Subject: Inspection ROV for our survey crews

Hello,

We survey harbour walls, dam intakes and flooded shafts for ports and water companies, and divers are becoming scarce. We need a compact tethered underwater inspection vehicle that two people can launch from a small boat. We would take 25 a year.

It must work to 150 m in salt or fresh water, from -5 to 45 °C, and be sealed to IP68. It should travel at 1 m/s, move sideways along a wall while facing it, and rise by itself if power is lost. The pilot needs live video with a view at least 50° up and down, 2,500 lumens that we can aim by hand, and heading, depth and water temperature. It should carry 1 kg of our instruments.

Keep it within 550 mm long, 420 mm wide and 450 mm high with the tether leading up (the free tether doesn't count), and under 20 kg in air. It needs hook points good for 300 N. Fingers must not reach the propellers, and a crew must be able to change a damaged thruster with hand tools.

It has to work with our equipment:
- The surface unit gives 300 V DC and 1,000 W, has the stop button, and carries network data on the power pair.
- The tether is 150 m long and 8 mm thick, with three cores and an aramid braid. It can pull with 1,000 N, straight up or straight aft.
- The forward sonar is 56 x 112 x 58 mm, with four M4 threads on 28 x 58 mm in its top.
- The side-scan sonar has a 60 x 162 mm bottle and two 160 mm bars, each with M4 threads 150 mm apart. One bar must look out of each side.

We can pay €15,000 each, without sonars, tether and surface unit. We understand that you have a general machine shop with sheet-metal, plastics and electronics departments, and outside suppliers for castings, mouldings, extrusions, printing and coating.

Regards,
Survey equipment manager

The designer's answer:

## What 150 m and a snagged tether ask

- **Pressure:** 1,025 · 9.81 · 150 = 1.5 MPa on every dry space.
- **Tether:** 1,000 N, up or aft, must reach the frame without loading a cable core.
- **Drag at 1 m/s**, with a drag coefficient of 1: 0.5 · 1,000 · 0.38 · 0.335 · 1² = 64 N.
- **Tooling:** at 25 vehicles a year, every €10,000 of moulds adds €400 to each vehicle in the first year. Against €15,000, that rules out moulds for most pieces.

## Main choices

| Choice | Taken | Rejected, and why |
|---|---|---|
| Thrusters | five: two aft, two vertical, one lateral | Four, without the lateral, can't follow a wall while facing it. Six or more cost another motor, driver and port, while the supply feeds fewer than three at full thrust. |
| Motor | flooded, direct drive | A dry motor needs a turning shaft seal against 1.5 MPa, or a magnetic coupling. |
| Main hull | one aluminium tube | Acrylic with the same 4.5 mm wall would buckle close to the working pressure, and holds heat in. |
| View | camera tilting behind a dome | An outside tilt unit needs a moving seal or a flooded servo. A fixed camera would need the whole vehicle to pitch 50°. |
| Sides | HDPE plates | Aluminium of the same thickness weighs 2.8 times as much and needs more foam. |

## Fitting five thrusters into the width

The aft thrusters stand 256 mm apart on the side plates. Their 95 mm ducts leave 161 mm between them, so the 139 mm hull fits there and its rear end stays reachable. The vertical pair stands above the deck, under the hood, and blows down through deck and floor openings. The lateral thruster hangs at the left, 60 mm ahead of mid-length. Its 59 N makes 3.5 N·m of yaw, which the aft pair cancels with 14 N each.

## Flooded thrusters

Each motor is rated 0.55 N·m at 3,800 rpm, or 0.55 · 398 = 219 W. I estimate 59 N of thrust. The annulus between the 78 mm duct and 41 mm hub is 3,460 mm², so the jet needs at least 59 · 4.1 / 2 = 121 W. That leaves a believable margin for losses.

A 6 mm stainless shaft runs in two water-lubricated plastic bushes. Full thrust on the 12 mm flange gives 59 / 85 = 0.7 MPa at about 1.8 m/s. Bush wear needs a life test.

Two guard rings at each end of the duct narrow the slots to under 6 mm.

Each motor draws 12.5 A at full thrust. The control board holds all five together to 36 A at 24 V, so 2.9 thrusters can run flat out. Two aft thrusters at full power fit within that.

## One dry hull, wired on its rear cap

The 6061 tube is 133 mm outside its waist and 124 mm inside. Hoop stress is 1.5 · 66.5 / 4.5 = 22 MPa. A long tube with this wall buckles at 6.6 MPa, over four times the working pressure.

The caps are 10 mm thick at the floor. As a plain plate, one sees 1.24 · 1.5 · (62.5 / 10)² = 73 MPa. The rear cap's twelve ports take 124 mm of their 302 mm circle, which raises this to about 125 MPa.

The 1,000 W converter sits on the rear cap, where water cools it. Motor drivers and computer sit on a 6 mm aluminium tray, which is screwed to the rear cap and presses a soft thermal pad against the front one. I estimate 0.65 K/W from tray to water, so 26 W of driver loss adds 17 K; this must be measured.

## Camera and lamps

A micro servo tilts the camera through 24 and 32 teeth. The camera's ±60° needs ±80° of the servo's ±90°. Stall torque at the camera is 0.18 · 32 / 24 = 0.24 N·m. The moving camera weighs about 0.02 kg, so even a 15 mm offset asks only 0.003 N·m.

Two lamps, each with three 500-lumen emitters, turn ±30° by hand against a rubber friction washer.

## Letting the tether lead freely

The braid is potted in a metal grip. The grip swings on a link, and the link in a clevis at the stern, so the tether can lead up or aft and, once aft, to either side. The clevis pin bends under 500 · 8.5 = 4,250 N·mm. An 8 mm pin sees 85 MPa; a 6 mm one would see 200 MPa, about the yield of soft stainless.

The pull passes into the 8 mm deck. Across its 356 mm span it sees 1,000 · 356 / 4 over a 106 mm wide section, or 79 MPa.

## Floating level and upright

Nearly all the foam lies above the deck; hull, sonars and trim weight lie below it. The two main blocks hold 7.1 l. At 200 kg/m³ they lift 7.1 · 0.8 = 5.7 kgf in fresh water. Spare floor holes take more weight for salt water, or the 1 kg payload.

## Pieces, materials and processes

| Pieces | Material | Process and what it asks |
|---|---|---|
| Side plates | HDPE, 12 mm | routed flat; round inside corners |
| Deck | 6061, 8 mm | laser-cut, then tapped |
| Floor, hangers, brackets | 5052, 3 mm | laser-cut and bent; one bend radius |
| Hull, caps, camera and lamp bodies | 6061, anodised | turned; bare metal left at earth and anode seats |
| Tether grip, link, clevis | 6061, anodised | milled |
| Ducts, propellers, motor bases, grilles | PA12 | powder printed; no mould for 125 ducts a year |
| Hood | ASA, 3 mm | thermoformed over one simple tool, then routed |
| Floats | closed-cell PVC foam | routed or turned |
| Saddles and straps | acetal | milled; they part hull and frame electrically |
| Splice box, tether pot | ABS | milled and turned; filled with epoxy |
| Shafts, bearing tubes, rotor discs | 316 | turned; same metal as their screws |

Motors, drivers, converters, computer, modem, servo, dome, connectors, sensors, seals and zinc anodes are bought.

## Leads

Every lead into the hull enters by a plug on the rear cap. The tether's 300 V plug is M14 and all others are M10, so it fits no other port. Leads from the vertical and lateral thrusters, camera and forward sonar lie in notches in the hull saddles that open sideways, so a lead goes in with its plug on. The tether's tail hangs in a free loop behind the hull, which allows both swings.

## Building and servicing

Thrusters, lamps, camera and hull are built and closed on the bench. They go onto the deck and side plates; floor, plates and cross bars then close the frame. Leads, floats, hood and tether follow. For service, the rear cap, converter and tray draw out aft as one, with no wire to the front cap.

## Check against the brief

| Target | Verdict |
|---|---|
| 550 x 420 x 450 mm | Met: 498 x 380 x 391 mm over the tether's pin at the stern, tether upright; its free loop, not counted, hangs about 80 mm behind |
| Under 20 kg | To be weighed: my estimate with leads is 17.7 kg, above the program's rough figure of 15 kg; two people then lift 9 kg each |
| 150 m, IP68 | To be tested under pressure |
| -5 to 45 °C | To be tested, above all the drivers in warm water |
| 1 m/s | To be tested: 118 N static thrust against 64 N drag. At speed about 118 · (4.1 - 1) / 4.1 = 89 N is left, so 25 N remains for the tether, or 5 m of it across the stream |
| Sideways travel | Met by the lateral thruster: holding its yaw takes 14 N of each aft thruster's 59 N |
| Rises without power | To be tested: estimated 1.1% light in fresh water. That 0.2 kgf must lift the tether too: the buyer must give its weight in water, and one that sinks needs floats |
| View ±50° | Met: ±60°; looking down, the front cross bar shows in the picture |
| 2,500 lumens, aimed by hand | Aiming met. The emitters give 3,000; what is left behind the glass, with the lamps warm, is to be tested |
| Heading, depth, temperature | Depth (30 bar against 15) and temperature met by their sensors. Heading to be tested: the compass sits about 50 mm from the tilt servo's motor and must be calibrated there |
| 1 kg payload | To be tested: it goes on the spare holes and the trim weight comes off, which wins 0.3 kgf. A dense one also needs up to (1 - 0.3) / 0.8 = 0.9 l of foam that comes off with it: a block of 250 x 80 x 45 mm, which comes in the box. Cord through the rear eyes, in a groove across the block's top, lashes it on the hood. The vehicle floats level with the payload on the rear spare holes, its weight 0.3 · 48 / 1 = 14 mm right of the middle, and the block's middle (1 · 76 + 0.3 · 90) / 0.7 = 147 mm aft of mid-length. With the block on, a payload that weighs less in water is made up to 1 kgf with ballast beside it. The block's top is 377 mm high, and it adds 6 N of drag at 1 m/s. The model shows neither payload nor block |
| Hook points, 300 N | Met: four eyes rated 40 kg each, one on each hood post. The deck strip at a rear post sees 300 · 33 / (17.4 · 8² / 6) = 53 MPa of its 276, and the HDPE at the screw 300 / (4 · 8.2) = 9 MPa of about 25. With two at the bow alone, the vehicle would tip when it hangs by them without the tether taking the stern |
| Tether, 1,000 N | To be tested: the potting, and the rear screws between deck and plastic side plates, need a proof pull. Levered about the next screw, each rear one takes up to 500 · 75 / 54 = 694 N, or 21 MPa on the HDPE, close to its yield; a metal sleeve or larger screw must be worked out first |
| Fingers | Met: slots narrow to under 6 mm |
| Thruster change | Met: hexagon keys and one plug; inner ones need the hood off, with a bar to turn out its eyes |
| Surface unit, tether, sonars | Met for 300 V, data on the pair and the given threads; the draw at full load is open: 24 · (36 + 1.1 + 0.7) + 55 + 20 = 982 W leaves 18 W for loss in the tether. With its core resistance from the buyer, the 36 A limit must be lowered to suit. The side-scan bars look out of 120 mm windows, if their active face is 108 mm as assumed; this needs confirming |
| €15,000 | Not costed: bought parts, outside work and shop hours must be priced before release. Printed ducts, the thermoformed hood and flooded motors serve it. |

Trade-offs I accept:
- Not all thrusters can run at full power together.
- In a 1 m/s cross-current each metre of tether drags with about 5 N, so little of it may lie across the stream. How the boat follows at 1 m/s must be agreed with the buyer.
- Pitch is not controlled.
- Salt water needs a second trim weight.

design.py (build123d, millimetres) builds the pieces and their assembly, and ends with product, the parts list, where each made piece names the folder of its shop programs. Its other words: bodies: what moves as one, the first standing still; joins: how the copies of a body hold; joints: a tree, each at 0 in the pose drawn; stops: copies that meet at the end of a range; couples: gears, screws, belts and cables; cables: drawn only; order: each copy with the way it comes from, and how far; show: about six seconds of the product at work; carries: the load of its use; yearly: how many are made in a year; spec: the ratings, loads, sizes and flows of such a product; drives: what moves each axis; tools: tool points with their payload; balances: it walks, flies, swims or balances; tolerances: datums, sizes and fits that matter, by piece. Part 1 of 4:

FILE: design.py
import math
from functools import cache

from build123d import *


# x is across the vehicle, y runs aft, z is up; the skids lie on z = 0.

# ---------------------------------------------------------------- threads and stock
PITCH = {2: 0.4, 2.5: 0.45, 3: 0.5, 4: 0.7, 5: 0.8, 6: 1, 10: 1.5, 14: 2}
TAP_DRILL = {2: 1.6, 2.5: 2.05, 3: 2.5, 4: 3.3, 5: 4.2, 6: 5, 10: 8.5, 14: 12}
CLEAR = {2: 2.4, 2.5: 2.9, 3: 3.4, 4: 4.5, 5: 5.5, 6: 6.6}
WASHER = {3: (3.2, 7, 0.5), 4: (4.3, 9, 0.8), 5: (5.3, 10, 1)}  # bore, outside, thickness
SERRATED = {3: (3.2, 5.5, 0.45), 4: (4.3, 7, 0.5)}  # washers that bite into the metal, where a screw carries earth
INSERT_D, INSERT_L, INSERT_ROOM = {3: 4, 4: 5}, {3: 6, 4: 8}, 1.5
DRILL_POINT = 140
RUN_OUT = 3  # pitches of drilled hole under a blind thread
SUNK = 2.24  # head of a countersunk screw, in diameters
SHEET, BEND_R = 3, 3
EDGE = 0.5  # broken edges and lead-ins
BOARD_T, BOARD_R, BOARD_HOLE = 1.6, 3, {2.5: 2.7, 3: 3.2}
PRINT_PLAY = 0.3  # on the diameter of a printed seat
HEAD_ROOM = {3: 6.2}  # bore for a screw's head in a printed piece
PILOT = {2: 1.6, 2.9: 2.3}  # holes for self-tapping screws
BEND = 3.2  # radius that a lead is laid to, in diameters

# ---------------------------------------------------------------- side plates and bars
WIDTH, HEIGHT, LENGTH = 380, 335, 494
PLATE_T, PLATE_ROUND = 12, 3
BAY = WIDTH / 2 - PLATE_T
END_Y = LENGTH / 2
FRONT_POST, MIDDLE_POST = (-175, -148), (35, 66)
REAR_POST = (186, 226)
SILL_Z, LINTEL_Z, WINDOW_R = 30, 210, 20
PLATE_OUTLINE = [  # y, z, corner radius
    (-END_Y, 0, 15), (-END_Y, 31, 16), (FRONT_POST[0], 52, 22), (FRONT_POST[0], 192, 22), (-END_Y, 231, 20), (-END_Y, 254, 30), (-229, HEIGHT, 48),
    (229, HEIGHT, 48), (END_Y, 254, 30), (END_Y, 222, 20), (REAR_POST[1], 200, 22), (REAR_POST[1], 52, 22), (END_Y, 31, 16), (END_Y, 0, 15)]
SEAT_DEPTH = 3.8  # counterbores that sink the screw heads
SEAT_D = {3: 8, 4: 10, 5: 11}
PLATE_HOLE = {3: CLEAR[3], 4: 5, 5: CLEAR[5]}  # coarse for M4: the plates grow more with heat than deck and floor
BAR_D, BAR_Y, BAR_Z, BAR_SOCKET, BAR_HOLE_X = 16, 229, 18, 2.5, 155
BAR_L = 2 * (BAY + BAR_SOCKET)
BAR_FLAT, BAR_THREAD = (14, 5.3), 7  # seat of a small anode on the inboard side: length, and height over the axis
ROD_D, ROD_X, ROD_Y = 10, 122, -112
END_THREAD = {4: 12, 5: 16, 6: 16}  # depth of the threads in bars, rods and posts

# ---------------------------------------------------------------- deck and floor
DECK_Z, DECK_T = 226, 8
DECK_TOP = DECK_Z + DECK_T
DECK_FRONT, DECK_REAR = -220, 227
DECK_SCREWS_Y, DECK_THREAD = (-160, ROD_Y, 60, 158, 212), 13
TABS_Y, TAB_L, TAB_DEPTH = (-65, 110), 36, 4  # tenons that locate the deck
DECK_WINDOWS = [(-50, 50, -102, -20), (-50, 50, 52, 140), (-132, -62, -102, -46), (62, 164, -102, -46)]  # x0, x1, y0, y1
DECK_WINDOW_PAIRS = [(26, 164, -203, -171), (26, 164, -141, -121), (62, 164, 68, 146), (96, 164, 170, 194)]
DECK_WINDOW_R = 8
FLOOR_Z, FLOOR_FRONT, FLOOR_REAR, FLOOR_FLANGE = 3, -185, 205, 22
FLOOR_TOP = FLOOR_Z + SHEET
FLOOR_SCREW_Z, FLOOR_SCREWS_Y = 17.5, (-160, -70, 50, 190)
JET_BAY = [(160, 58, 8), (62, 58, 8), (62, 18, 6)]  # the window is drawn on aft under each vertical thruster, so that its jet goes free
FLOOR_WINDOW = [(-160, -100, 8), (-98, -100, 6), (-98, -68, 6), (160, -68, 8)] + JET_BAY + [(-x, y, r) for x, y, r in JET_BAY[::-1]]
FLOOR_DRAIN_X, FLOOR_DRAIN_Y = 121, -160
FLOOR_SLOTS_Y, FLOOR_SLOT = (108, 152), (310, 12)
ROD_L = DECK_Z - FLOOR_TOP
ANODE, ANODE_WEB, SMALL_ANODE = (30, 10), 4, (3.2, 12, 6)  # zinc: one on each body of aluminium that plastic parts from the rest
DECK_ANODE, FLOOR_ANODE = (76, 208), (0, 182)

# ---------------------------------------------------------------- hood and floats
HOOD_Z, HOOD_TOP, HOOD_WALL = DECK_TOP + 1, 332, 3
HOOD_W = 2 * BAY - 1
HOOD_NOSE = [(244, HOOD_Z, 0), (243, 253, 30), (226, HOOD_TOP, 45)]  # y, z, corner radius; the tail is the same
SCOOP_R, SCOOP_Y, SCOOP_DRAFT, SCOOP_BLEND = 134, 211, 3, 5
VENT_X, VENT_Z, VENT = 50, 306, (13, 6)
POST_D, POST_X, POST_Y, POST_WASHER = 14, 145, 160, (6.4, 12, 1.6)
POST_L = HOOD_TOP - HOOD_WALL - DECK_TOP
POST_SPIGOT = (10, HOOD_WALL)  # passes the hood, so that the eyes seat on metal
EYE_OUTER, EYE_WIRE, EYE_COLLAR, EYE_H, EYE_SHANK = 26, 5.5, 14, 30, 14
GRILLE_D, GRILLE_LIP, GRILLE_DEPTH, GRILLE_BAR, GRILLE_RINGS, GRILLE_SPOKES = 94, 5, 24, 2, (11, 22, 33), 6
GRILLE_VENT = (16, 6)
FLOAT_W, FLOAT_R, FLOAT_ROUND, FLOAT_HOLE = 344, 12, 6, POST_D + 0.5
FRONT_FLOAT, REAR_FLOAT = (90, 28), (113, 38)  # length, and overhang past the posts: they float the vehicle level, and a little light in fresh water
FLOAT_TONGUE = (150, 40)  # width and length: the rear block reaches on between the vertical thrusters
FLOAT_H = POST_L  # the hood holds the blocks down on the deck
HOOD_WELL_D, HOOD_HOLE = GRILLE_D + 0.6, POST_SPIGOT[0] + 2
TRIM_FLOAT_D, TRIM_FLOAT_H, TRIM_FLOAT_BORE, TRIM_FLOAT_EDGE = 52, 38, ROD_D + 0.2, 1.5
WEIGHT, WEIGHT_PITCH = (180, 20, 12), 140
WEIGHTS_AT = [(48, -90)]
SPARE_WEIGHTS_AT = [(48, 76), (48, -135)]  # holes for a payload, and for trimming in salt water

# ---------------------------------------------------------------- thrusters: z runs with the jet from the nozzle's lip
NOZZLE_D, NOZZLE_BORE, NOZZLE_L = 95, 78, 54
THROAT_Z, INLET_FLARE, OUTLET_FLARE, OUTLET_WALL, TAPER_Z = (10, 40), 3.5, 0.8, 2.4, 18
VANE_T, VANE_TIP_Z, PAD_R = 2.5, 44, 5
GUARD_RADII, GUARD_T, INLET_GUARD_Z, OUTLET_GUARD_Z = (27, 33.5), 1.2, (1.5, 7.5), (48, 53)  # the rings leave slots under 6 wide, which keep a finger from the blades
PAD_X, PAD_Z, PAD_SIDE, PAD_PITCH = 50, 28, 29, 19
HUB_D, HUB_END, TAIL_TIP, NOSE_TIP = 41, 47.5, 64, -38
BASE_Z, ARM_ROOT_Z = (-21, 6), 2
ARM, ARM_BOSS_D, ARM_BOSS_L = (4, 7.6), 6, 11  # thickness and chord of an arm, and the boss for its screw
FOOT_R, FOOT_W, FOOT_T, FOOT_Z, ARM_SCREW_Z, ARM_SCREW_R = 43.5, 8, 4, (1, 13), 7, 45.5
NOSE_PILOT_L, COLLAR_ROOM, KEY_HOLE, NOSE_SCREW_R, NOSE_SCREW_Z = 2, 15, 5, 13.5, -25
POCKET_R, POCKET_W, POCKET_ARC, POCKET_FLOOR, POTTING_DAM = 14, 9, 72, 2, 4  # the three phase joints lie side by side in it, with 3 of resin round each
PHASE_R, PHASE_ANGLES, PHASE_HOLE, CORE_CIRCLE = 12.5, (0, -32, 32), 5, 3
LEAD_Z, JACKET_R, NECK_R, NECK_D, NECK_BORE, NECK_LIP = -14, 21, 36, 12, 8.5, 2  # the lead's jacket is potted in a neck
TUBE_SPIGOT_D, TUBE_FLANGE_D, TUBE_FLANGE_T, TUBE_SHOULDER_D, TUBE_L = 13, 33, 4, 15, 38
STATOR_D, STATOR_BORE, STATOR_Z, STATOR_L, STATOR_TEETH, WINDING = 30, 12, 15, 20, 9, 2.5
RING_D, RING_BORE, RING_Z, MAGNET_BORE, MAGNETS = 37, 34, (13.5, 42), 31, 12
BOND = 0.06  # play of a bonded seat
SHAFT_D, SHAFT_PLAY, SHAFT_Z, SHAFT_FLAT = 6, 0.04, (-12, 50), (6, 2)  # flat: length, and height over the axis
SHAFT_CLIP, CLIP_GROOVE = (5, 11, 0.7), 0.8  # DIN 6799: groove, outside, thickness
SHAFT_BUSH = (SHAFT_D, 8, 6, 12, 1)  # bore, outside, length, flange, flange thickness
END_PLAY = 0.3
DISC_Z, DISC_TOP, DISC_BOSS_D, DISC_BOSS_TOP = TUBE_L + SHAFT_BUSH[4] + END_PLAY, 43.5, 12, 48
COLLAR_D, COLLAR_L, COLLAR_SCREW = 12, 8, 4  # DIN 705
COLLAR_Z = -SHAFT_BUSH[4] - END_PLAY - COLLAR_L
FLUSH_CIRCLE, FLUSH_HOLES, FLUSH_D, TAIL_DRAIN = 25, 4, 6, 5  # water runs through the bell, and out of it on deck
PROP_D, PROP_PITCH, BLADES, BLADE_Z, PROP_SCREW_R, HUB_START = 76, 85, 3, 27, 11, 12
BLADE_SECTIONS = [(13, 42, 3.6), (19, 42, 3.2), (25, 41, 2.7), (30, 35, 2.3), (34, 27, 2), (39, 13, 1.7)]  # distance from the axis, half angle, thickness
BLADE_EDGE = 0.7  # across the round of leading and trailing edge
BRACKET_W, BRACKET_PAD_Z, BRACKET_H, BRACKET_FOOT, BRACKET_HOLE_X, BRACKET_PITCH = 54, 24, 41, 38, 28, 36
AFT_Y, AFT_Z = sum(REAR_POST) / 2, 170  # level with the centre of drag
VERTICAL_X, VERTICAL_Y, WELL_D = 112, 10, 92
LATERAL_Y, LATERAL_Z = -60, 146  # ahead of the left vertical jet; the aft pair takes out the yaw that it makes
PYLON_L = DECK_Z - LATERAL_Z - PAD_X

# ---------------------------------------------------------------- pressure housings
GLAND = {3: (2.4, 4.15), 2: (1.6, 2.65)}  # O-ring cord: depth and width of its radial groove
SEAL_PLAY = 0.1
PORT, TETHER_PORT = 10, 14  # threads of the bulkhead fittings: the plug with 300 V is larger than all others, and fits no other port
PORT_FLATS, PORT_SEAL = {PORT: 16, TETHER_PORT: 20}, {PORT: (11, 1.5, 2, 1.15), TETHER_PORT: (15, 1.5, 2, 1.15)}
PORT_HEAD, PORT_SHANK, PLUG_L, CABLE_GLAND_L = 7, 14, 30, 22
CAP_THREAD = 10  # depth of the M3 threads that hold the caps

# electronics housing
HOUSING_D, HOUSING_WAIST, HOUSING_BORE, HOUSING_L, HOUSING_SEAT = 139, 133, 124, 184, 20
HOUSING_COLLARS = {1: 30, -1: 16}  # front and rear: each ends at a saddle, so that the tube can't slide
HOUSING_Y, HOUSING_Z = 90, 146
HOUSING_CAP = dict(d=HOUSING_D, flange=8, bore=125, spigot=17, cord=3, grooves=(2.5, 9.5), pocket=112, deep=15, circle=132, screws=6)
PORT_CIRCLE, PORT_START, PORT_STEP = 96, 35, 29  # one ring on the rear cap, with room for a socket on each fitting; from the tether's, at the bottom, by the right
PORT_NAMES = ("sonar", "side-scan", "right aft", "right vertical", "camera", "depth", "lateral", "left vertical", "left aft", "lamps", "temperature")
VENT_PORT_Z, ANODE_Z = 35, -25
CONVERTER, CONVERTER_HOLES = (61, 58, 12.7), (50.8, 48.3)  # half brick, on thermal paste: the rear cap gives its 55 W to the water
EARTH_AT = (-14, -36)
LUG_W, LUG_T, LUG_L, LUG_TUBE, LUG_BARREL = 8, 1.6, 14, 4.2, 7  # ring terminal M4; length from the screw
BLIND_THREAD = {3: 6.2, 4: 5.5}  # depth of the threads that stop inside a cap
HOUSING_CLAMP = dict(bore=HOUSING_WAIST, t=15, half=80, top=DECK_Z - HOUSING_Z, band=8, ear=30, screw=4, screw_x=74.5, thread=16)
SADDLES_Y, SADDLE_SCREW_X, SADDLE_THREAD = (42, 152), 32, 14
CABLE_WAYS, CABLE_WAY_D, CABLE_WAY_MOUTH = ((46, 67), (58, 67), (67, 55)), 8, 6
CLAMP_GAP = 1

# board tray: z from the housing's axis, y from its rear edge; it comes out on the rear cap with all the wiring
# It is the heat sink of all that stands on it: a yoke takes the heat to the rear cap, and a foot with a soft pad to the front cap. Its metal joints have thermal paste.
CAP_INSIDE_Y = HOUSING_Y + HOUSING_L / 2 - HOUSING_CAP["spigot"] + HOUSING_CAP["deep"]
YOKE, YOKE_LEG, YOKE_THREADS_X, YOKE_THREAD = (83, 11, 22), (10, 14), (-28, -10, 10, 28), 7  # its beam, and the two legs that bridge the converter
TRAY_FOOT, FOOT_SCREW_X, FOOT_PAD_T = (80, 10, 20), 28, 3
PAD_SET = 0.8  # share of its thickness that a gap pad keeps when it is squeezed
TRAY_W, TRAY_T, TRAY_Z = 106, 6, -9
TRAY_L, TRAY_TOP = 2 * (CAP_INSIDE_Y - HOUSING_Y) - YOKE_LEG[1] - PAD_SET * FOOT_PAD_T, TRAY_Z + TRAY_T
TRAY_SCREW_Z, TRAY_SCREW_PITCH = 8, 8
STANDOFF_STUD, SHORT_STUD = 6, 5
BRICK, BRICK_HOLES, FILTER_Y, LOGIC_Y = (58, 37, 12.7), (47.2, 26.2), -88, -130  # quarter bricks under the tray: line filter and logic converter
POWER_BOARD, POWER_BOARD_Y, POWER_HOLES, POWER_STANDOFF = (84, 96), -100, (74, 52), 20
DRIVER, DRIVER_PITCH, DRIVER_Y = (17, 32, 8), 18, -52
DRIVERS_X = [k * DRIVER_PITCH for k in (-2, -1, 0, 1, 2)]
DRIVER_SEAT, DRIVER_SHIM, THERMISTOR_AT = (90, 33, 1), (89, 32, 0.5), (8, -74)  # a pocket keeps the row of drivers on its thermal pad
DRIVER_Z = TRAY_TOP - DRIVER_SEAT[2] + DRIVER_SHIM[2]
STRIP, STRIP_HOLE_X, STRIP_STANDOFF, DRIVER_PAD = (108, 20), 49, 10, (88, 20, 4)
WIRE_SLOT, WIRE_SLOT_Y = (18, 6), -25
POWER_PLUGS_X, POWER_PLUG_Y = [k * 15 for k in (-2, -1, 0, 1, 2)], 35
POWER_STUDS, SENSE_PLUG, LOGIC_PLUG = {"plus": (8, -4), "minus": (-8, -4)}, (-37, 0), (37, -15)
AUX_PLUGS = {name: (12 * (k - 2.5), -41) for k, name in enumerate(("control", "side-scan", "sonar", "lamps", "switch", "modem"))}
COMPUTER, COMPUTER_AT, COMPUTER_HOLES, COMPUTER_STANDOFF = (56, 85), (18, -129), (49, 58), 12  # high enough for its plugs to pass over the driver strip
HEAT_BLOCK, HEAT_BLOCK_PITCH, PROCESSOR, PROCESSOR_PAD = (30, 40, 8), 32, (20, 20, 2.4), (20, 20, 2)  # the processor faces down, on a gap pad
SOCKET, SOCKET_PITCH, COMPUTER_PLUGS = (15, 17, 13.5), 18, {"Ethernet": (-1, (12, 22, 10)), "USB": (0, (15, 26, 8))}  # which socket, and what stands out of it
CONTROL_BOARD, CONTROL_STANDOFF = (56, 65), 12
CONTROL_PLUGS = {"thrusters": (-8, 28), "camera": (4.5, 28), "depth": (23.5, 16), "temperature": (23.5, 3), "supply": (23.5, -15),
                 "lamps": (-23.5, 17), "compass": (-23.5, 5), "computer": (-23.5, -12), "sense": (15.5, -1.5), "thermistor": (23.5, -6.6)}
MODEM, MODEM_X, MODEM_Y, MODEM_SCREW_X, MODEM_EAR = (34, 42, 14), -33, -100, -44, 4
SWITCH, SWITCH_AT, SWITCH_PITCH = (40, 26, 10), (-32, -147), 33

# ---------------------------------------------------------------- camera: z runs forward from the dome's centre
CAMERA_Y, CAMERA_Z = -213, 76
CAMERA_D, CAMERA_WAIST, CAMERA_L, CAMERA_LIP = 78, 72, 100, 8
DOME_R, DOME_WALL, DOME_FLANGE = 32, 3.5, 71
DOME_RING = dict(d=84, thread=CAMERA_D, pitch=1.5, length=9, pane=4, aperture=65, lip=3, spanner=77)
SPANNER_PIN = (3, 2)  # two holes in the ring's face, for a pin spanner
DOME_SEAL = (60, 2, 2.8, 1.55)  # O-ring bore and cord, groove width and depth
CAMERA_CAP = dict(d=CAMERA_D, flange=6, bore=64, spigot=12, cord=2, grooves=(2, 6.5), pocket=54, deep=8, circle=71, screws=4)
CAMERA_CLAMP = dict(bore=CAMERA_WAIST, t=20, half=45.5, top=44, band=4.5, ear=18, screw=3, screw_x=41.2, thread=13, flat=1)
CAMERA_CLAMP_Y, CAMERA_CLAMP_SCREWS_Z, CAMERA_CLAMP_THREAD = -146, (25, 37), 11
CAMERA_SEAT_Z, CAMERA_SEAT_L, CAMERA_BAND = CAMERA_Y - CAMERA_CLAMP_Y, CAMERA_CLAMP["t"] + 1, 5  # the clamp sits between a band and the collar, and a flat keeps the view level
CHASSIS_Z = -CAMERA_L + CAMERA_CAP["spigot"] - CAMERA_CAP["deep"]
CHASSIS_D, CHASSIS_BASE, CHASSIS_HOLE, CHASSIS_SCREW_Y = CAMERA_CAP["pocket"] - 1.2, 3, 16, 20
FORK_X, FORK_T, FORK_R, FORK_FOOT, FORK_NECK_Z, DRIVER_ACCESS = 19, 3.5, 5, 26, -38, 5
BRIDGE_Z, BRIDGE_T, SERVO_WEB_T, SERVO_WEB_Y = -42, 3, 6, (-23, 12.5)
TILT_RANGE, MODULE, GEAR_TEETH, PINION_TEETH, GEAR_X, GEAR_W, BACKLASH = 60, 1, 32, 24, 14, 4, 0.2
SERVO_Z = -MODULE * (GEAR_TEETH + PINION_TEETH) / 2
SERVO_CASE, SERVO_EARS, SERVO_HOLES = (22.8, 12.2, 22.7), (32.3, 2.5), (-19.2, 8.6)
SERVO_DOWN, SERVO_NEAR, SERVO_BOSS, SERVO_SPLINE, SERVO_TOP = 15.9, 6.1, (11.6, 4), 4.8, 13.8
PINION_SOCKET, PINION_BORE, PINION_HOLE = 2.5, 4.7, 2.2
SERVO_X = GEAR_X + PINION_SOCKET - SERVO_TOP
STUB_D, STUB_L, STUB_SEAT, STUB_X = 4, 10, 3.97, 13
STUB_BUSH = (STUB_D, 5.5, 4, 9.5, 0.75)
SENSOR_SIDE, SENSOR_HOLES, SENSOR_Z, LENS_D, LENS_FRONT = 25, 21, -9.6, 14, 11
COMPASS, COMPASS_Z = (16, 24, 6), -74  # on the fork, far from the motors' currents
CRADLE_BACK, CRADLE_T, CHEEK_W, CRADLE_RIB, CRADLE_BOSS_D = -14.5, 2.5, 20, 14, 4.6

# ---------------------------------------------------------------- lamps: z runs forward from the body's face
LAMP_X, LAMP_Y, LAMP_Z, LAMP_AIM = 87, -225.5, 80, 30
LAMP_D, LAMP_L, LAMP_RECESS, LAMP_RECESS_DEPTH, LAMP_BULKHEAD = 48, 52, 39, 7, 8
BEZEL = dict(d=52, thread=LAMP_D, pitch=1, length=7.5, pane=5, aperture=43, lip=1.5)
GLASS_D = 46
GLASS_SEAL = (41, 1.5, 2, 1.15)
LAMP_CAP = dict(d=LAMP_D, flange=4, bore=34, spigot=7, cord=2, grooves=(2,), pocket=0, deep=0, circle=41, screws=3)
LAMP_BOARD_D, LED_CIRCLE, LED_D, LAMP_WIRE_R, LAMP_WIRE_Y, LAMP_WIRE_HOLE = 38, 20, 9, 11.5, 1.8, 8
LAMP_DRIVER, LAMP_DRIVER_PITCH, LAMP_STANDOFF = (18, 27, 10), 20, 10  # it stands on the tail cap, and comes out with it
LAMP_DRIVER_Z = LAMP_CAP["spigot"] + LAMP_STANDOFF - LAMP_L
FEED_PLUG, FEED_PLUG_Z, LED_PLUG, LED_PLUG_X = (1.5, 7, 4), 6, (4.5, 6, 6.5), -4
LAMP_PIVOT_Y, LAMP_CLAMP_D, LAMP_CLAMP_W, LAMP_BOSS_D, PIVOT_D = -198, 55, 16, 20, 10
PINCH_ANGLE, PINCH_R, PINCH_EAR, PINCH_SLIT, PINCH_LUG = 55, 31, 8, 1.5, (15, 10)
FRICTION_T, FRICTION_SET = 4, 3.6  # rubber washer, free and squeezed
STOP_R, STOP_D, STOP_FOOT_D, STOP_GAP, STOP_ARM, STOP_PLAY = 16, 6, 9, 0.8, (12, 10), 0.3
HANGER_X = CAMERA_CLAMP["half"]
HANGER_Y, HANGER_FLANGE, HANGER_SCREW_X, HANGER_SCREWS_Y = (-160, -102), 27, 63, (-150, ROD_Y)
HANGER_ARM_H, HANGER_END_R = 48, 15
LAMP_BOSS_X = LAMP_X - HANGER_X - SHEET - FRICTION_SET
PIVOT_L = FRICTION_SET + SHEET

# ---------------------------------------------------------------- sonars, splices, tether
SONAR, SONAR_FRONT, SONAR_TOP, SONAR_FACE = (56, 112, 58), -232, 214, (44, 39)
SONAR_SCREWS_X, SONAR_SCREWS_Y, SPACER = 14, (-192, -134), (42, 72, DECK_Z - SONAR_TOP)
SCAN_Y, SCAN_PITCH, SCAN_THREAD = 131, 150, 12  # bottle and transducers span the plates' rear windows
BOTTLE_D, BOTTLE_L, BOTTLE_X, BOTTLE_Z = 60, 162, 144, 84  # it lies under the aft thruster's stream, and behind the vertical one's
BOTTLE_FOOT, BOTTLE_PLUGS_Y, BOTTLE_PLUG_L = (10, 10, 24), (-25, 0, 25), 16
TRANSDUCER, TRANSDUCER_Z, TRANSDUCER_FACE, TRANSDUCER_TILT = (16, 160, 20), 122, 108, 25  # inside the frame, looking out and down through the window
SPLICE_BOX, SPLICE_AT, SPLICE_WALL, SPLICE_BASE, SPLICE_R, SPLICE_HOLE_Z, SPLICE_PITCH = (46, 44, 36), (-68, -92), 4, 14, 5.5, 24, 28
TERMINAL, TERMINAL_Y = (14, 12, 14), -5
POT_D, POT_L, POT_BORE, POT_BASE, POT_AT = 58, 64, 46, 26, (-111, 184, 70)  # its closed end is aft
POT_SEAT, POT_SCREWS_Z, POT_GLAND_X, POT_TERMINAL, POT_TERMINAL_Z, STAND_D = 27, (6.5, 20), 13, (36, 14, 12), 32, 12
STAND_L = POT_AT[2] - POT_SEAT - FLOOR_TOP
TETHER_D, TETHER_Y, TETHER_SWING = 8, 233, 90
# A link swings aft in a clevis, and the grip to either side on the link, so that the tether pulls straight out of it; z from the pin that each turns on
LINK_SIDE, LINK_HEEL_R, LINK_PITCH, LINK_LUG, LINK_EYE, LINK_ROOT_R = 22, 14, 25, 11, 10, 3
GRIP_DEPTH, GRIP_TOP, GRIP_HOLE, GRIP_SLOT = 23.5, 55, 8.5, LINK_LUG + 0.5
GRIP_POCKET, GRIP_ROOF, TAIL_ANGLE = (14, 28, 19.5), 41.5, 60  # width, height and depth; the tail leaves it aft, at an angle from straight down
BOOT_D, BOOT_TIP_D, BOOT_L, BOOT_SEAT = 18, 9.5, 70, 10
CLEVIS_BASE, CLEVIS_CHEEK, CLEVIS_GAP, CLEVIS_SCREWS = (70, 26, 6), (5.5, 18), LINK_SIDE + 0.5, (54, 14)
PIN_D, CLEVIS_PIN_L, GRIP_PIN_L, CLEVIS_PIN_HEAD = 8, 40, 30, (14, 3)  # ISO 2341 B
CLEVIS_HOLE, CLEVIS_WASHER, SPLIT_PIN, SPLIT_PIN_END = 8.1, (8.4, 16, 1.6), 2, 3.5
CLEVIS_W, CLEVIS_PIN_Z = CLEVIS_GAP + 2 * CLEVIS_CHEEK[0], CLEVIS_BASE[2] + LINK_SIDE / 2
TAIL_LOOP = (-62, 322, 160)  # the tether's tail hangs in a free loop behind the rear cap, beside the left jet
LEAD_D, MOTOR_LEAD_D, THIN_LEAD_D, PHASE_D = 5, 6, 4, 2.4
TURN_Y = END_Y - 4  # the leads turn to their ports inside the frame
CLIP_W, CLIP_T, CLIP_REACH, LAMP_LANE_X = 8, 1.2, 10, -52
CLIPS_AT = [(LAMP_LANE_X, 34, 0), (LAMP_LANE_X, 168, 0), (-100, SCAN_Y, -90), (40, SCAN_Y, -90)]  # x, y, turn

SIDES = (-1, 1)
UP, DOWN, RIGHT, LEFT, AFT, FORE = (0, 0, 1), (0, 0, -1), (1, 0, 0), (-1, 0, 0), (0, 1, 0), (0, -1, 0)
FROM_BASE = (Align.CENTER, Align.CENTER, Align.MIN)
FROM_TOP = (Align.CENTER, Align.CENTER, Align.MAX)


# ================================================================ sketch helpers
def corner(before, at, after, radius):
    """Start, middle and end of the arc that rounds a corner."""
    a, b = (before - at).normalized(), (after - at).normalized()
    half = math.radians(a.get_angle(b)) / 2
    reach = radius / math.tan(half)
    return at + a * reach, at + (a + b).normalized() * (radius / math.sin(half) - radius), at + b * reach


def outline(points):
    """A face from corners (u, v) or (u, v, radius)."""
    spots = [Vector(*p[:2]) for p in points]
    arcs = [corner(spots[k - 1], spots[k], spots[(k + 1) % len(spots)], p[2]) if len(p) > 2 and p[2] else (spots[k],) for k, p in enumerate(points)]
    with BuildSketch() as face:
        with BuildLine():
            for last, arc in zip(arcs[-1:] + arcs, arcs):
                if (arc[0] - last[-1]).length > 1e-6:
                    Line(last[-1], arc[0])
                if len(arc) == 3:
                    ThreePointArc(*arc)
        make_face()
    return face.sketch


def section(points):
    """The half section (radius, z) of a round piece."""
    return Plane.XZ * outline(points)


def facing(at, way):
    """A place whose z points along way: out of a hole, or to a screw's head."""
    return Location(Plane(at, z_dir=way))


def polar(radius, angle):
    return radius * math.cos(math.radians(angle)), radius * math.sin(math.radians(angle))


def circle_of(d, count, start=0):
    return [polar(d / 2, start + 360 * k / count) for k in range(count)]


def grid(dx, dy, x=0, y=0):
    return [(x + i * dx / 2, y + j * dy / 2) for i in SIDES for j in SIDES]


def drilled_depth(d, depth):
    return depth + RUN_OUT * PITCH[d]


@cache
def tapped(d, depth):
    """The room of a blind thread, from z = 0 down."""
    core, deep = TAP_DRILL[d] / 2, drilled_depth(d, depth)
    with BuildPart() as room:
        revolve(section([(0, 0), (d / 2, 0), (d / 2, -depth), (core, -depth), (core, -deep), (0, -deep - core / math.tan(math.radians(DRILL_POINT / 2)))]), Axis.Z)
    return room.part


def angle_section(foot, height):
    """A bent sheet: its outer corner at the origin, one leg along u and one along v."""
    return outline([(0, 0, BEND_R + SHEET), (foot, 0), (foot, SHEET), (SHEET, SHEET, BEND_R), (SHEET, height), (0, height)])


def lead_room(d, corners):
    """What a lead takes up in its resin, drawn on by a diameter past its first end."""
    first = Vector(*corners[0]) + (Vector(*corners[0]) - Vector(*corners[1])).normalized() * d
    with BuildPart() as room:
        with BuildLine() as lead:
            FilletPolyline(first, *corners[1:], radius=BEND * d)
        with BuildSketch(Plane(first, z_dir=Vector(*corners[1]) - first)):
            Circle(d / 2)
        sweep(path=lead.line)
    return room.part


def gear_outline(teeth):
    """Involute teeth of 20 degrees, one of them on +x."""
    pitch = MODULE * teeth / 2
    base, tip, root = pitch * math.cos(math.radians(20)), pitch + MODULE, pitch - 1.25 * MODULE
    involute = lambda r: math.tan(math.acos(base / r)) - math.acos(base / r)
    half = lambda r: math.degrees((math.pi * MODULE - BACKLASH) / 4 / pitch + involute(pitch) - involute(max(r, base)))
    with BuildSketch() as gear:
        with BuildLine():
            for k in range(teeth):
                turn, step = 360 * k / teeth, 360 / teeth
                flanks = [[polar(r, turn + s * half(r)) for r in (root, pitch, tip)] for s in SIDES]
                ThreePointArc(*flanks[0])
                ThreePointArc(flanks[0][2], polar(tip, turn), flanks[1][2])
                ThreePointArc(*flanks[1][::-1])
                ThreePointArc(flanks[1][0], polar(root, turn + step / 2), polar(root, turn + step - half(root)))
        make_face()
    return gear.sketch


# ================================================================ frame
def plate_windows():
    return [outline([(a, SILL_Z, WINDOW_R), (b, SILL_Z, WINDOW_R), (b, LINTEL_Z, WINDOW_R), (a, LINTEL_Z, WINDOW_R)])
            for a, b in ((FRONT_POST[1], MIDDLE_POST[0]), (MIDDLE_POST[1], REAR_POST[0]))]


DECK_HOLES = [(y, DECK_Z + DECK_T / 2) for y in DECK_SCREWS_Y]
FLOOR_HOLES = [(y, FLOOR_SCREW_Z) for y in FLOOR_SCREWS_Y]
TRANSDUCER_HOLES, BOTTLE_HOLES = ([(SCAN_Y + s * SCAN_PITCH / 2, z) for s in SIDES] for z in (TRANSDUCER_Z, BOTTLE_Z))
BAR_HOLES = [(s * BAR_Y, BAR_Z) for s in SIDES]
AFT_HOLES = grid(PAD_PITCH, PAD_PITCH, AFT_Y, AFT_Z)
MORTISE = (TAB_L + DECK_T + 1.5, DECK_T + 0.5, TAB_DEPTH + 0.5)
BAR_SEAT_D = BAR_D + 0.2


def plate_screws(side):
    """Sunk screws of a side plate, by thread; the right plate also carries the side-scan's bottle."""
    return {3: AFT_HOLES, 4: DECK_HOLES + FLOOR_HOLES + TRANSDUCER_HOLES + (BOTTLE_HOLES if side > 0 else []), 5: BAR_HOLES}


def mortises():
    with BuildSketch() as slots, Locations(*[(y, DECK_Z + DECK_T / 2) for y in TABS_Y]):
        SlotOverall(*MORTISE[:2])
    return slots.sketch


def bar_seats():
    with BuildSketch() as seats, Locations(*BAR_HOLES):
        Circle(BAR_SEAT_D / 2)
    return seats.sketch


def side_plate(side):
    """Drawn flat: x runs aft, y up, and z across the vehicle from the inner face."""
    with BuildPart() as plate:
        extrude(outline(PLATE_OUTLINE), PLATE_T, dir=(0, 0, side))
        for window in plate_windows():
            extrude(window, PLATE_T, dir=(0, 0, side), mode=Mode.SUBTRACT)
        fillet([e for f in plate.faces().filter_by(Plane.XY) for e in f.outer_wire().edges()], PLATE_ROUND)
        for d, holes in plate_screws(side).items():
            with Locations(*[facing((*p, side * PLATE_T), (0, 0, side)) for p in holes]):
                CounterBoreHole(PLATE_HOLE[d] / 2, SEAT_D[d] / 2, SEAT_DEPTH)
        extrude(mortises(), MORTISE[2], dir=(0, 0, side), mode=Mode.SUBTRACT)
        extrude(bar_seats(), BAR_SOCKET, dir=(0, 0, side), mode=Mode.SUBTRACT)
        inner = plate.faces().filter_by(Plane.XY).sort_by(Axis.Z)[::side][0]
        chamfer([e for wire in inner.inner_wires() if BAR_D < wire.bounding_box().size.X < 2 * TAB_L for e in wire.edges()], EDGE)
    return plate.part


def make_left_side_plate():
    return side_plate(-1)


def make_right_side_plate():
    return side_plate(1)


ROD_SPOTS = [(s * ROD_X, ROD_Y) for s in SIDES]
POST_SPOTS = [(s * POST_X, e * POST_Y) for e in SIDES for s in SIDES]
SADDLE_SPOTS = [(s * SADDLE_SCREW_X, y) for y in SADDLES_Y for s in SIDES]
SONAR_SPOTS = [(s * SONAR_SCREWS_X, y) for y in SONAR_SCREWS_Y for s in SIDES]
PYLON_SPOTS = grid(PAD_PITCH, PAD_PITCH, BRACKET_PAD_Z - BAY, LATERAL_Y)
HANGER_SPOTS = [(s * HANGER_SCREW_X, y) for s in SIDES for y in HANGER_SCREWS_Y]
BRACKET_SPOTS = grid(2 * (VERTICAL_X - PAD_X - BRACKET_HOLE_X), BRACKET_PITCH, 0, VERTICAL_Y)
CLEVIS_SPOTS = grid(*CLEVIS_SCREWS, 0, TETHER_Y)
DECK_SUNK = ROD_SPOTS + SADDLE_SPOTS + SONAR_SPOTS
DECK_TAPPED = HANGER_SPOTS + BRACKET_SPOTS + [DECK_ANODE]
DECK_DRILLED = {CLEAR[3]: PYLON_SPOTS, CLEAR[4]: CLEVIS_SPOTS, CLEAR[6]: POST_SPOTS}
DECK_EDGE_THREADS = [((s * BAY, y, DECK_T / 2), (s, 0, 0)) for s in SIDES for y in DECK_SCREWS_Y]


def deck_blank():
    """The deck as the laser leaves it."""
    tongue, end = CLEVIS_BASE[0] / 2 + 3, TETHER_Y + CLEVIS_BASE[1] / 2
    stern = [(tongue, DECK_REAR, 4), (tongue, end, 3), (-tongue, end, 3), (-tongue, DECK_REAR, 4)]
    with BuildSketch() as blank:
        add(outline([(-BAY, DECK_REAR, 2), (-BAY, DECK_FRONT, 2), (BAY, DECK_FRONT, 2), (BAY, DECK_REAR, 2)] + stern))
        with Locations(*[(0, y) for y in TABS_Y]):
            RectangleRounded(2 * (BAY + TAB_DEPTH), TAB_L, 1)
        with Locations((0, -SCOOP_Y - SCOOP_R)):
            Circle(SCOOP_R, mode=Mode.SUBTRACT)
        for x0, x1, y0, y1 in DECK_WINDOWS + DECK_WINDOW_PAIRS + [(-b, -a, c, d) for a, b, c, d in DECK_WINDOW_PAIRS]:
            with Locations(((x0 + x1) / 2, (y0 + y1) / 2)):
                RectangleRounded(x1 - x0, y1 - y0, DECK_WINDOW_R, mode=Mode.SUBTRACT)
        with Locations(*[(s * VERTICAL_X, VERTICAL_Y) for s in SIDES]):
            Circle(WELL_D / 2, mode=Mode.SUBTRACT)
    return blank.sketch


def make_deck():
    with BuildPart() as deck:
        extrude(deck_blank(), DECK_T, dir=UP)
        with Locations(*[(*p, DECK_T) for p in DECK_SUNK]):
            CounterSinkHole(CLEAR[4] / 2, SUNK * 4 / 2, counter_sink_angle=90)
        for d, holes in ((4, DECK_TAPPED), *DECK_DRILLED.items()):
            with Locations(*holes):
                Hole(d / 2)
        with Locations(*[facing(*mouth) for mouth in DECK_EDGE_THREADS]):
            add(tapped(4, DECK_THREAD), mode=Mode.SUBTRACT)
    return deck.part


def weight_spots(places):
    return [(x + s * WEIGHT_PITCH / 2, y) for x, y in places for s in SIDES]


SPLICE_SPOTS = [(SPLICE_AT[0] + s * SPLICE_PITCH / 2, SPLICE_AT[1]) for s in SIDES]
STAND_SPOTS = [(POT_AT[0], POT_AT[1] - z) for z in POT_SCREWS_Z]
DRAIN_SPOTS = [(s * FLOOR_DRAIN_X, FLOOR_DRAIN_Y) for s in SIDES]
CLIP_SPOTS = [(x + polar(CLIP_REACH, turn)[0], y + polar(CLIP_REACH, turn)[1]) for x, y, turn in CLIPS_AT]


def floor_openings():
    with BuildSketch() as openings:
        add(outline(FLOOR_WINDOW))
        with Locations(*[(0, y) for y in FLOOR_SLOTS_Y]):
            SlotOverall(*FLOOR_SLOT)
        with Locations(*ROD_SPOTS, *weight_spots(WEIGHTS_AT + SPARE_WEIGHTS_AT), *SPLICE_SPOTS, *CLIP_SPOTS, *DRAIN_SPOTS):
            Circle(CLEAR[4] / 2)
        with Locations(*STAND_SPOTS):
            Circle(CLEAR[5] / 2)
    return openings.sketch


def make_floor():
    half = [(BAY - SHEET, SHEET, BEND_R), (BAY - SHEET, FLOOR_FLANGE), (BAY, FLOOR_FLANGE), (BAY, 0, BEND_R + SHEET)]
    with BuildPart() as floor:
        extrude(Plane.XZ.offset(-FLOOR_FRONT) * outline(half + [(-p[0], *p[1:]) for p in half[::-1]]), FLOOR_REAR - FLOOR_FRONT, dir=AFT)
        extrude(floor_openings(), SHEET, dir=UP, mode=Mode.SUBTRACT)
        with Locations(*[facing((0, y, z - FLOOR_Z), RIGHT) for y, z in FLOOR_HOLES]):
            Hole(CLEAR[4] / 2)
        with Locations(FLOOR_ANODE):
            Hole(4 / 2)
    return floor.part


def tie_bar(d, length, thread, edge=EDGE):
    """A length of round bar with a thread in each end."""
    with BuildPart() as bar:
        Cylinder(d / 2, length, align=FROM_BASE)
        if edge:
            chamfer(bar.edges().filter_by(GeomType.CIRCLE), edge)
        with Locations(facing((0, 0, length), UP), facing((0, 0, 0), DOWN)):
            add(tapped(thread, END_THREAD[thread]), mode=Mode.SUBTRACT)
    return bar.part


BAR_CROSS_HOLES = [(BAR_D / 2, 0, BAR_L / 2 + s * BAR_HOLE_X) for s in SIDES]
BAR_ANODE = (0, BAR_FLAT[1], BAR_L / 2)


def make_cross_bar():
    """A tommy bar in one of its two cross holes holds it while its screws are tightened."""
    with BuildPart() as bar:
        add(tie_bar(BAR_D, BAR_L, 5, edge=0))
        with Locations(*[facing(at, RIGHT) for at in BAR_CROSS_HOLES]):
            Hole(CLEAR[4] / 2)
        with Locations(BAR_ANODE):
            Box(BAR_D, BAR_D, BAR_FLAT[0], align=(Align.CENTER, Align.MIN, Align.CENTER), mode=Mode.SUBTRACT)
        with Locations(facing(BAR_ANODE, AFT)):
            add(tapped(3, BAR_THREAD), mode=Mode.SUBTRACT)
    return bar.part


def make_rod():
    return tie_bar(ROD_D, ROD_L, 4)


def post_top():
    """From the spigot's end to under the shoulder."""
    spigot, rim, top = POST_SPIGOT[0] / 2, POST_D / 2, POST_L + POST_SPIGOT[1]
    return [(spigot - EDGE, top), (spigot, top - EDGE), (spigot, POST_L), (rim - EDGE, POST_L), (rim, POST_L - EDGE)]


def make_hood_post():
    rim, top = POST_D / 2, POST_L + POST_SPIGOT[1]
    with BuildPart() as post:
        revolve(section([(0, top)] + post_top() + [(rim, EDGE), (rim - EDGE, 0), (0, 0)]), Axis.Z)
        with Locations(facing((0, 0, top), UP), facing((0, 0, 0), DOWN)):
            add(tapped(6, END_THREAD[6]), mode=Mode.SUBTRACT)
    return post.part


def make_trim_weight():
    with BuildPart() as weight:
        Box(*WEIGHT, align=FROM_BASE)
        with Locations(*weight_spots([(0, 0)])):
            Hole(4 / 2)
    return weight.part


# ================================================================ hood and floats
def hood_body(inset, width, below):
    """The hood as a solid, less a wall of inset, drawn on below its rim; z = 0 is the rim."""
    (y0, z0, _), (y1, z1, _) = HOOD_NOSE[:2]
    half = [(y0 + (below + 10) * (y0 - y1) / (z1 - z0), -below - 10, 0)] + [(y, z - HOOD_Z, r) for y, z, r in HOOD_NOSE[1:]]
    slope, high = math.tan(math.radians(SCOOP_DRAFT)), HOOD_TOP - HOOD_Z + 10
    with BuildPart() as body:
        with BuildSketch(Plane.YZ):
            add(outline(half + [(-y, z, r) for y, z, r in half[::-1]]))
            if inset:
                offset(amount=-inset, kind=Kind.INTERSECTION)
        extrude(amount=width / 2, both=True)
        with Locations(*[(0, e * (SCOOP_Y + SCOOP_R), -below - 20) for e in SIDES]):
            Cone(SCOOP_R + inset - (below + 20) * slope, SCOOP_R + inset + high * slope, high + below + 20, align=FROM_BASE, mode=Mode.SUBTRACT)
        split(bisect_by=Plane.XY.offset(-below))
        rims = [e for f in body.faces().filter_by(GeomType.CONE) for e in f.edges() if e.center().Z > 1 - below]
        fillet(rims, SCOOP_BLEND - inset)
    return body.part


def hood_wells():
    with BuildSketch() as wells, Locations(*[(s * VERTICAL_X, VERTICAL_Y) for s in SIDES]):
        Circle(HOOD_WELL_D / 2)
    return wells.sketch


def hood_vents():
    """Seen from the front; they let the hood flood and drain."""
    with BuildSketch() as vents, Locations(*[(s * VENT_X, VENT_Z - HOOD_Z) for s in SIDES]):
        SlotOverall(*VENT)
    return vents.sketch


def make_hood():
    with BuildPart() as hood:
        add(hood_body(0, HOOD_W, 0))
        add(hood_body(HOOD_WALL, HOOD_W + 2, 1), mode=Mode.SUBTRACT)
        extrude(hood_wells(), HOOD_TOP, dir=UP, mode=Mode.SUBTRACT)
        with Locations(*POST_SPOTS):
            Hole(HOOD_HOLE / 2)
        extrude(Plane.XZ * hood_vents(), END_Y, dir=FORE, mode=Mode.SUBTRACT)
    return hood.part


def make_grille():
    """Finger guard and inlet duct over a vertical thruster; its windows let out the air under the hood's top."""
    r = GRILLE_D / 2
    with BuildPart() as grille:
        revolve(section([(r - GRILLE_BAR, -GRILLE_DEPTH), (r, -GRILLE_DEPTH), (r, 0), (r + GRILLE_LIP, 0), (r + GRILLE_LIP, GRILLE_BAR), (r - GRILLE_BAR, GRILLE_BAR)]), Axis.Z)
        with BuildSketch(Plane.XY.offset(GRILLE_BAR)):
            for ring in GRILLE_RINGS[::-1]:
                Circle(ring + GRILLE_BAR / 2)
                Circle(ring - GRILLE_BAR / 2, mode=Mode.SUBTRACT)
            with PolarLocations(0, GRILLE_SPOKES):
                Rectangle(r - GRILLE_BAR / 2, GRILLE_BAR, align=(Align.MIN, Align.CENTER))
        extrude(amount=-2 * GRILLE_BAR)
        with Locations((0, 0, -HOOD_WALL)), PolarLocations(r, GRILLE_SPOKES, 180 / GRILLE_SPOKES):
            Box(4 * GRILLE_BAR, *GRILLE_VENT, align=FROM_TOP, mode=Mode.SUBTRACT)
    return grille.part


def float_outline(length, overhang, tongue=None):
    with BuildSketch() as plan:
        with Locations((0, length / 2 - overhang)):
            Rectangle(FLOAT_W, length)
        if tongue:
            with Locations((0, length - overhang)):
                Rectangle(*tongue, align=(Align.CENTER, Align.MIN))
        fillet(plan.vertices(), FLOAT_R)
    return plan.sketch


def float_block(length, overhang, tongue=None):
    """Rigid closed-cell PVC foam of 200 kg/m3, rated to 30 bar; y = 0 is the line of its two posts."""
    with BuildPart() as block:
        extrude(float_outline(length, overhang, tongue), FLOAT_H)
        fillet(block.edges().group_by(Axis.Z)[-1], FLOAT_ROUND)
        with Locations(*[(s * POST_X, 0) for s in SIDES]):
            Hole(FLOAT_HOLE / 2)
    return block.part


def make_front_float_block():
    return float_block(*FRONT_FLOAT)


def make_rear_float_block():
    return float_block(*REAR_FLOAT, FLOAT_TONGUE)


def trim_float_profile():
    r, bore, edge = TRIM_FLOAT_D / 2, TRIM_FLOAT_BORE / 2, TRIM_FLOAT_EDGE
    return [(bore, 0), (r - edge, 0), (r, edge), (r, TRIM_FLOAT_H - edge), (r - edge, TRIM_FLOAT_H), (bore, TRIM_FLOAT_H)]


def make_trim_float():
    with BuildPart() as sleeve:
        revolve(section(trim_float_profile()), Axis.Z)
    return sleeve.part


# ================================================================ thruster
PAD_HOLES = grid(PAD_PITCH, PAD_PITCH, 0, PAD_Z)
ARM_ANGLES = (45, 135, 225, 315)
ARM_SCREWS = [Rot(0, 0, a) * facing((ARM_SCREW_R, 0, ARM_SCREW_Z), RIGHT) for a in ARM_ANGLES]
NOSE_SCREWS = [(0, s * NOSE_SCREW_R) for s in SIDES]
PROP_SCREWS = [(s * PROP_SCREW_R, 0) for s in SIDES]
PHASE_SPOTS = [polar(PHASE_R, angle) for angle in PHASE_ANGLES]
FLUSH_SPOTS = circle_of(FLUSH_CIRCLE, FLUSH_HOLES, 180 / FLUSH_HOLES)
SHAFT_FLAT_Z = COLLAR_Z + COLLAR_L / 2


def guard_sections(span):
    return [section([(r + s * GUARD_T / 2, z, 0.5) for s, z in zip((-1, 1, 1, -1), sorted(2 * span))]) for r in GUARD_RADII]

def make_nozzle():
    """Duct, tail cone on four vanes, and the four-screw mounting pad."""
    inner, outer, outlet, hub = NOZZLE_BORE / 2, NOZZLE_D / 2, NOZZLE_BORE / 2 + OUTLET_FLARE, HUB_D / 2
    with BuildPart() as nozzle:
        revolve(section([(inner, THROAT_Z[0], 20), (inner + INLET_FLARE, 0, 2), (outer, 0, 2.5), (outer, TAPER_Z, 80),
                         (outlet + OUTLET_WALL, NOZZLE_L, 0.8), (outlet, NOZZLE_L, 0.8), (inner, THROAT_Z[1], 60)]), Axis.Z)
        with BuildSketch(Plane.XZ):
            with BuildLine():
                Polyline((0, HUB_END + 6), (hub - 5, HUB_END + 4), (hub - 3, HUB_END + 1), (hub, HUB_END + 1))
                ThreePointArc((hub, HUB_END + 1), (0.62 * hub, TAIL_TIP - 4.5), (0, TAIL_TIP))
                Line((0, TAIL_TIP), (0, HUB_END + 6))
            make_face()
        revolve(axis=Axis.Z)
        Hole(TAIL_DRAIN / 2)
        vane = section([(hub - 2.5, HUB_END + 2), (inner + 1.5, VANE_TIP_Z), (inner + 1.5, NOZZLE_L - 1.5), (hub - 4, NOZZLE_L + 0.5)])
        for angle in ARM_ANGLES:
            extrude(Rot(0, 0, angle) * vane, VANE_T / 2, both=True)
        revolve(guard_sections(OUTLET_GUARD_Z), Axis.Z)
        with BuildSketch(Plane.YZ.offset(PAD_X)), Locations((0, PAD_Z)):
            RectangleRounded(PAD_SIDE, PAD_SIDE, PAD_R)
        extrude(amount=outlet - PAD_X)
        with Locations(*[facing((PAD_X, y, z), RIGHT) for y, z in PAD_HOLES]):
            Cylinder(INSERT_D[3] / 2, INSERT_L[3] + INSERT_ROOM, align=FROM_TOP, mode=Mode.SUBTRACT)
        with Locations(*[Rot(0, 0, a) * Pos(FOOT_R + PRINT_PLAY / 2, 0, FOOT_Z[1]) for a in ARM_ANGLES]):
            Box(2 * FOOT_T, FOOT_W + 0.4, FOOT_Z[1] + 1, align=(Align.MAX, Align.CENTER, Align.MAX), mode=Mode.SUBTRACT)
        with Locations(*ARM_SCREWS):
            Cylinder(HEAD_ROOM[3] / 2, 5, align=FROM_BASE, mode=Mode.SUBTRACT)
            Cylinder(3.2 / 2, 3, align=FROM_TOP, mode=Mode.SUBTRACT)
    return nozzle.part


def splice_pocket():
    with BuildSketch() as pocket:
        with BuildLine(mode=Mode.PRIVATE) as middle:
            CenterArc((0, 0), POCKET_R, -POCKET_ARC / 2, POCKET_ARC)
        SlotArc(middle.wire(), POCKET_W)
    return pocket.sketch


def make_motor_base():
    """Hub with four streamlined arms, whose feet sit in the nozzle's inlet. The lead comes in by a neck to a pocket, which is open to the nose until it is potted."""
    (low, high), hub = BASE_Z, HUB_D / 2
    bore, room, skirt = (TUBE_SPIGOT_D + PRINT_PLAY) / 2, COLLAR_ROOM / 2, TUBE_FLANGE_D / 2 + PRINT_PLAY
    with BuildPart() as arm:
        for r, z in ((hub - 2, ARM_ROOT_Z), (FOOT_R - FOOT_T / 2, ARM_SCREW_Z)):
            with BuildSketch(Plane.YZ.offset(r)), Locations((0, z)):
                Ellipse(ARM[0] / 2, ARM[1] / 2)
        loft()
        with Locations((FOOT_R, 0, FOOT_Z[0])):
            Box(FOOT_T, FOOT_W, FOOT_Z[1] - FOOT_Z[0], align=(Align.MAX, Align.CENTER, Align.MIN))
        with Locations(facing((FOOT_R, 0, ARM_SCREW_Z), RIGHT)):
            Cylinder(ARM_BOSS_D / 2, ARM_BOSS_L, align=FROM_TOP)
            Cylinder(PILOT[2.9] / 2, ARM_BOSS_L - 2, align=FROM_TOP, mode=Mode.SUBTRACT)
    with BuildPart() as base:
        revolve(section([(bore, 0), (room, 0), (room, low + EDGE), (room + EDGE, low), (hub, low), (hub, HUB_START - 1), (skirt, HUB_START - 1), (skirt, high),
                         (bore + EDGE, high), (bore, high - EDGE)]), Axis.Z)
        with Locations(*[Rot(0, 0, a) for a in ARM_ANGLES]):
            add(arm.part)
        revolve(guard_sections(INLET_GUARD_Z), Axis.Z)
        with Locations(facing((NECK_R, 0, LEAD_Z), RIGHT)):
            Cylinder(NECK_D / 2, NECK_R - POCKET_R, align=FROM_TOP)
            Cylinder((MOTOR_LEAD_D + PRINT_PLAY) / 2, NECK_LIP, align=FROM_TOP, mode=Mode.SUBTRACT)
        with Locations(facing((POCKET_R, 0, LEAD_Z), RIGHT)):
            Cylinder(NECK_BORE / 2, NECK_R - NECK_LIP - POCKET_R, align=FROM_BASE, mode=Mode.SUBTRACT)
        extrude(Plane.XY.offset(high - POCKET_FLOOR) * splice_pocket(), high - low, dir=DOWN, mode=Mode.SUBTRACT)
        for d, holes in ((CLEAR[3], NOSE_SCREWS), (PHASE_HOLE, PHASE_SPOTS)):
            with Locations(*holes):
                Hole(d / 2)
        with Locations(facing((0, 0, SHAFT_FLAT_Z), LEFT)):  # for the collar's screw, and for water to the front bush
            Cylinder(KEY_HOLE / 2, hub + 1, align=FROM_BASE, mode=Mode.SUBTRACT)
    return base.part


def make_nose_cone():
    """Covers the shaft collar and the potted pocket."""
    rim = BASE_Z[0]
    with BuildPart() as cone:
        with BuildSketch(Plane.XZ):
            with Locations((0, rim)):
                Ellipse(HUB_D / 2, rim - NOSE_TIP)
                Rectangle(HUB_D, rim - NOSE_TIP + 1, align=(Align.MIN, Align.MAX), mode=Mode.INTERSECT)
        revolve(axis=Axis.Z)
        with Locations((0, 0, rim)):
            Cylinder((COLLAR_ROOM - PRINT_PLAY) / 2, NOSE_PILOT_L, align=FROM_BASE)
        with Locations(*[(*p, NOSE_SCREW_Z) for p in NOSE_SCREWS]):
            Cylinder(CLEAR[3] / 2, 10, align=FROM_BASE, mode=Mode.SUBTRACT)
            Cylinder(HEAD_ROOM[3] / 2, -NOSE_TIP, align=FROM_TOP, mode=Mode.SUBTRACT)
    return cone.part


def blade_section(x, half_angle, thickness, hand):
    """A foil that works both ways, thickest in the middle and round at its edges; its middle line lies on the screw surface."""
    reach, rise = x * math.tan(math.radians(half_angle)), hand * PROP_PITCH / math.tau

    def on_foil(share, across, along=0):
        y = share * reach
        way = Vector(1, rise * x / (x ** 2 + y ** 2)).normalized()
        half = (BLADE_EDGE + (thickness - BLADE_EDGE) * (1 - share ** 2)) / 2
        return Vector(y, BLADE_Z + rise * math.atan2(y, x)) + (Vector(-way.Y, way.X) * across + way * along) * half

    with BuildSketch(Plane.YZ.offset(x)) as foil:
        with BuildLine():
            for s in SIDES:
                Spline(*[on_foil(s * k / 3, s) for k in range(-3, 4)])
                ThreePointArc(on_foil(s, s), on_foil(s, 0, s), on_foil(s, -s))
        make_face()
    return foil.sketch


def propeller(hand):
    """Three helical blades on a hub that slides over the rotor; hand 1 is right-handed."""
    hub, bore = HUB_D / 2, (RING_D + PRINT_PLAY) / 2
    with BuildPart() as blade:
        loft([blade_section(*sizes, hand) for sizes in BLADE_SECTIONS])
        revolve(Rot(0, 0, 180) * section([(hub - 1, 0), (PROP_D / 2, 0), (PROP_D / 2, HUB_END), (hub - 1, HUB_END)]), Axis.Z, mode=Mode.INTERSECT)
    with BuildPart() as screw:
        revolve(Rot(0, 0, 180 / BLADES) * section([(bore + EDGE, HUB_START), (hub, HUB_START), (hub, HUB_END, 1), (DISC_BOSS_D / 2 + 0.2, HUB_END),
                                                   (DISC_BOSS_D / 2 + 0.2, DISC_TOP), (bore, DISC_TOP), (bore, HUB_START + EDGE)]), Axis.Z)
        with PolarLocations(0, BLADES):
            add(blade.part)
        for d, holes in ((CLEAR[3], PROP_SCREWS), (FLUSH_D + EDGE, FLUSH_SPOTS)):
            with Locations(*holes):
                Hole(d / 2)
    return screw.part


def make_right_hand_propeller():
    return propeller(1)


def make_left_hand_propeller():
    return propeller(-1)


def bearing_tube_profile():
    """The outside, from the front end to the rear."""
    spigot, flange, shoulder, seat = TUBE_SPIGOT_D / 2, TUBE_FLANGE_D / 2, TUBE_SHOULDER_D / 2, (STATOR_BORE - BOND) / 2
    z0, z1 = BASE_Z[1], BASE_Z[1] + TUBE_FLANGE_T
    return [(spigot - EDGE, 0), (spigot, EDGE), (spigot, z0), (flange - EDGE, z0), (flange, z0 + EDGE), (flange, z1 - EDGE), (flange - EDGE, z1),
            (shoulder, z1), (shoulder, STATOR_Z), (seat, STATOR_Z), (seat, TUBE_L - EDGE), (seat - EDGE, TUBE_L)]


def make_bearing_tube():
    bore = SHAFT_BUSH[1] / 2
    with BuildPart() as tube:
        revolve(section(bearing_tube_profile() + [(bore + 0.3, TUBE_L), (bore, TUBE_L - 0.3), (bore, 0.3), (bore + 0.3, 0)]), Axis.Z)
        with Locations(*NOSE_SCREWS):
            Hole(3 / 2)
        with Locations(*PHASE_SPOTS):
            Hole(PHASE_HOLE / 2)
    return tube.part


def rotor_disc_profile():
    spigot, rim, boss = (RING_BORE - BOND) / 2, RING_D / 2, DISC_BOSS_D / 2
    return [(spigot - EDGE, DISC_Z), (spigot, DISC_Z + EDGE), (spigot, RING_Z[1]), (rim, RING_Z[1]), (rim, DISC_TOP - EDGE), (rim - EDGE, DISC_TOP),
            (boss, DISC_TOP), (boss, DISC_BOSS_TOP - EDGE), (boss - EDGE, DISC_BOSS_TOP)]


def make_rotor_disc():
    bore = SHAFT_D / 2
    with BuildPart() as disc:
        revolve(section(rotor_disc_profile() + [(bore, DISC_BOSS_TOP), (bore, DISC_Z + 0.3), (bore + 0.3, DISC_Z)]), Axis.Z)
        with Locations(*PROP_SCREWS):
            Hole(3 / 2)
        with Locations(*FLUSH_SPOTS):
            Hole(FLUSH_D / 2)
    return disc.part
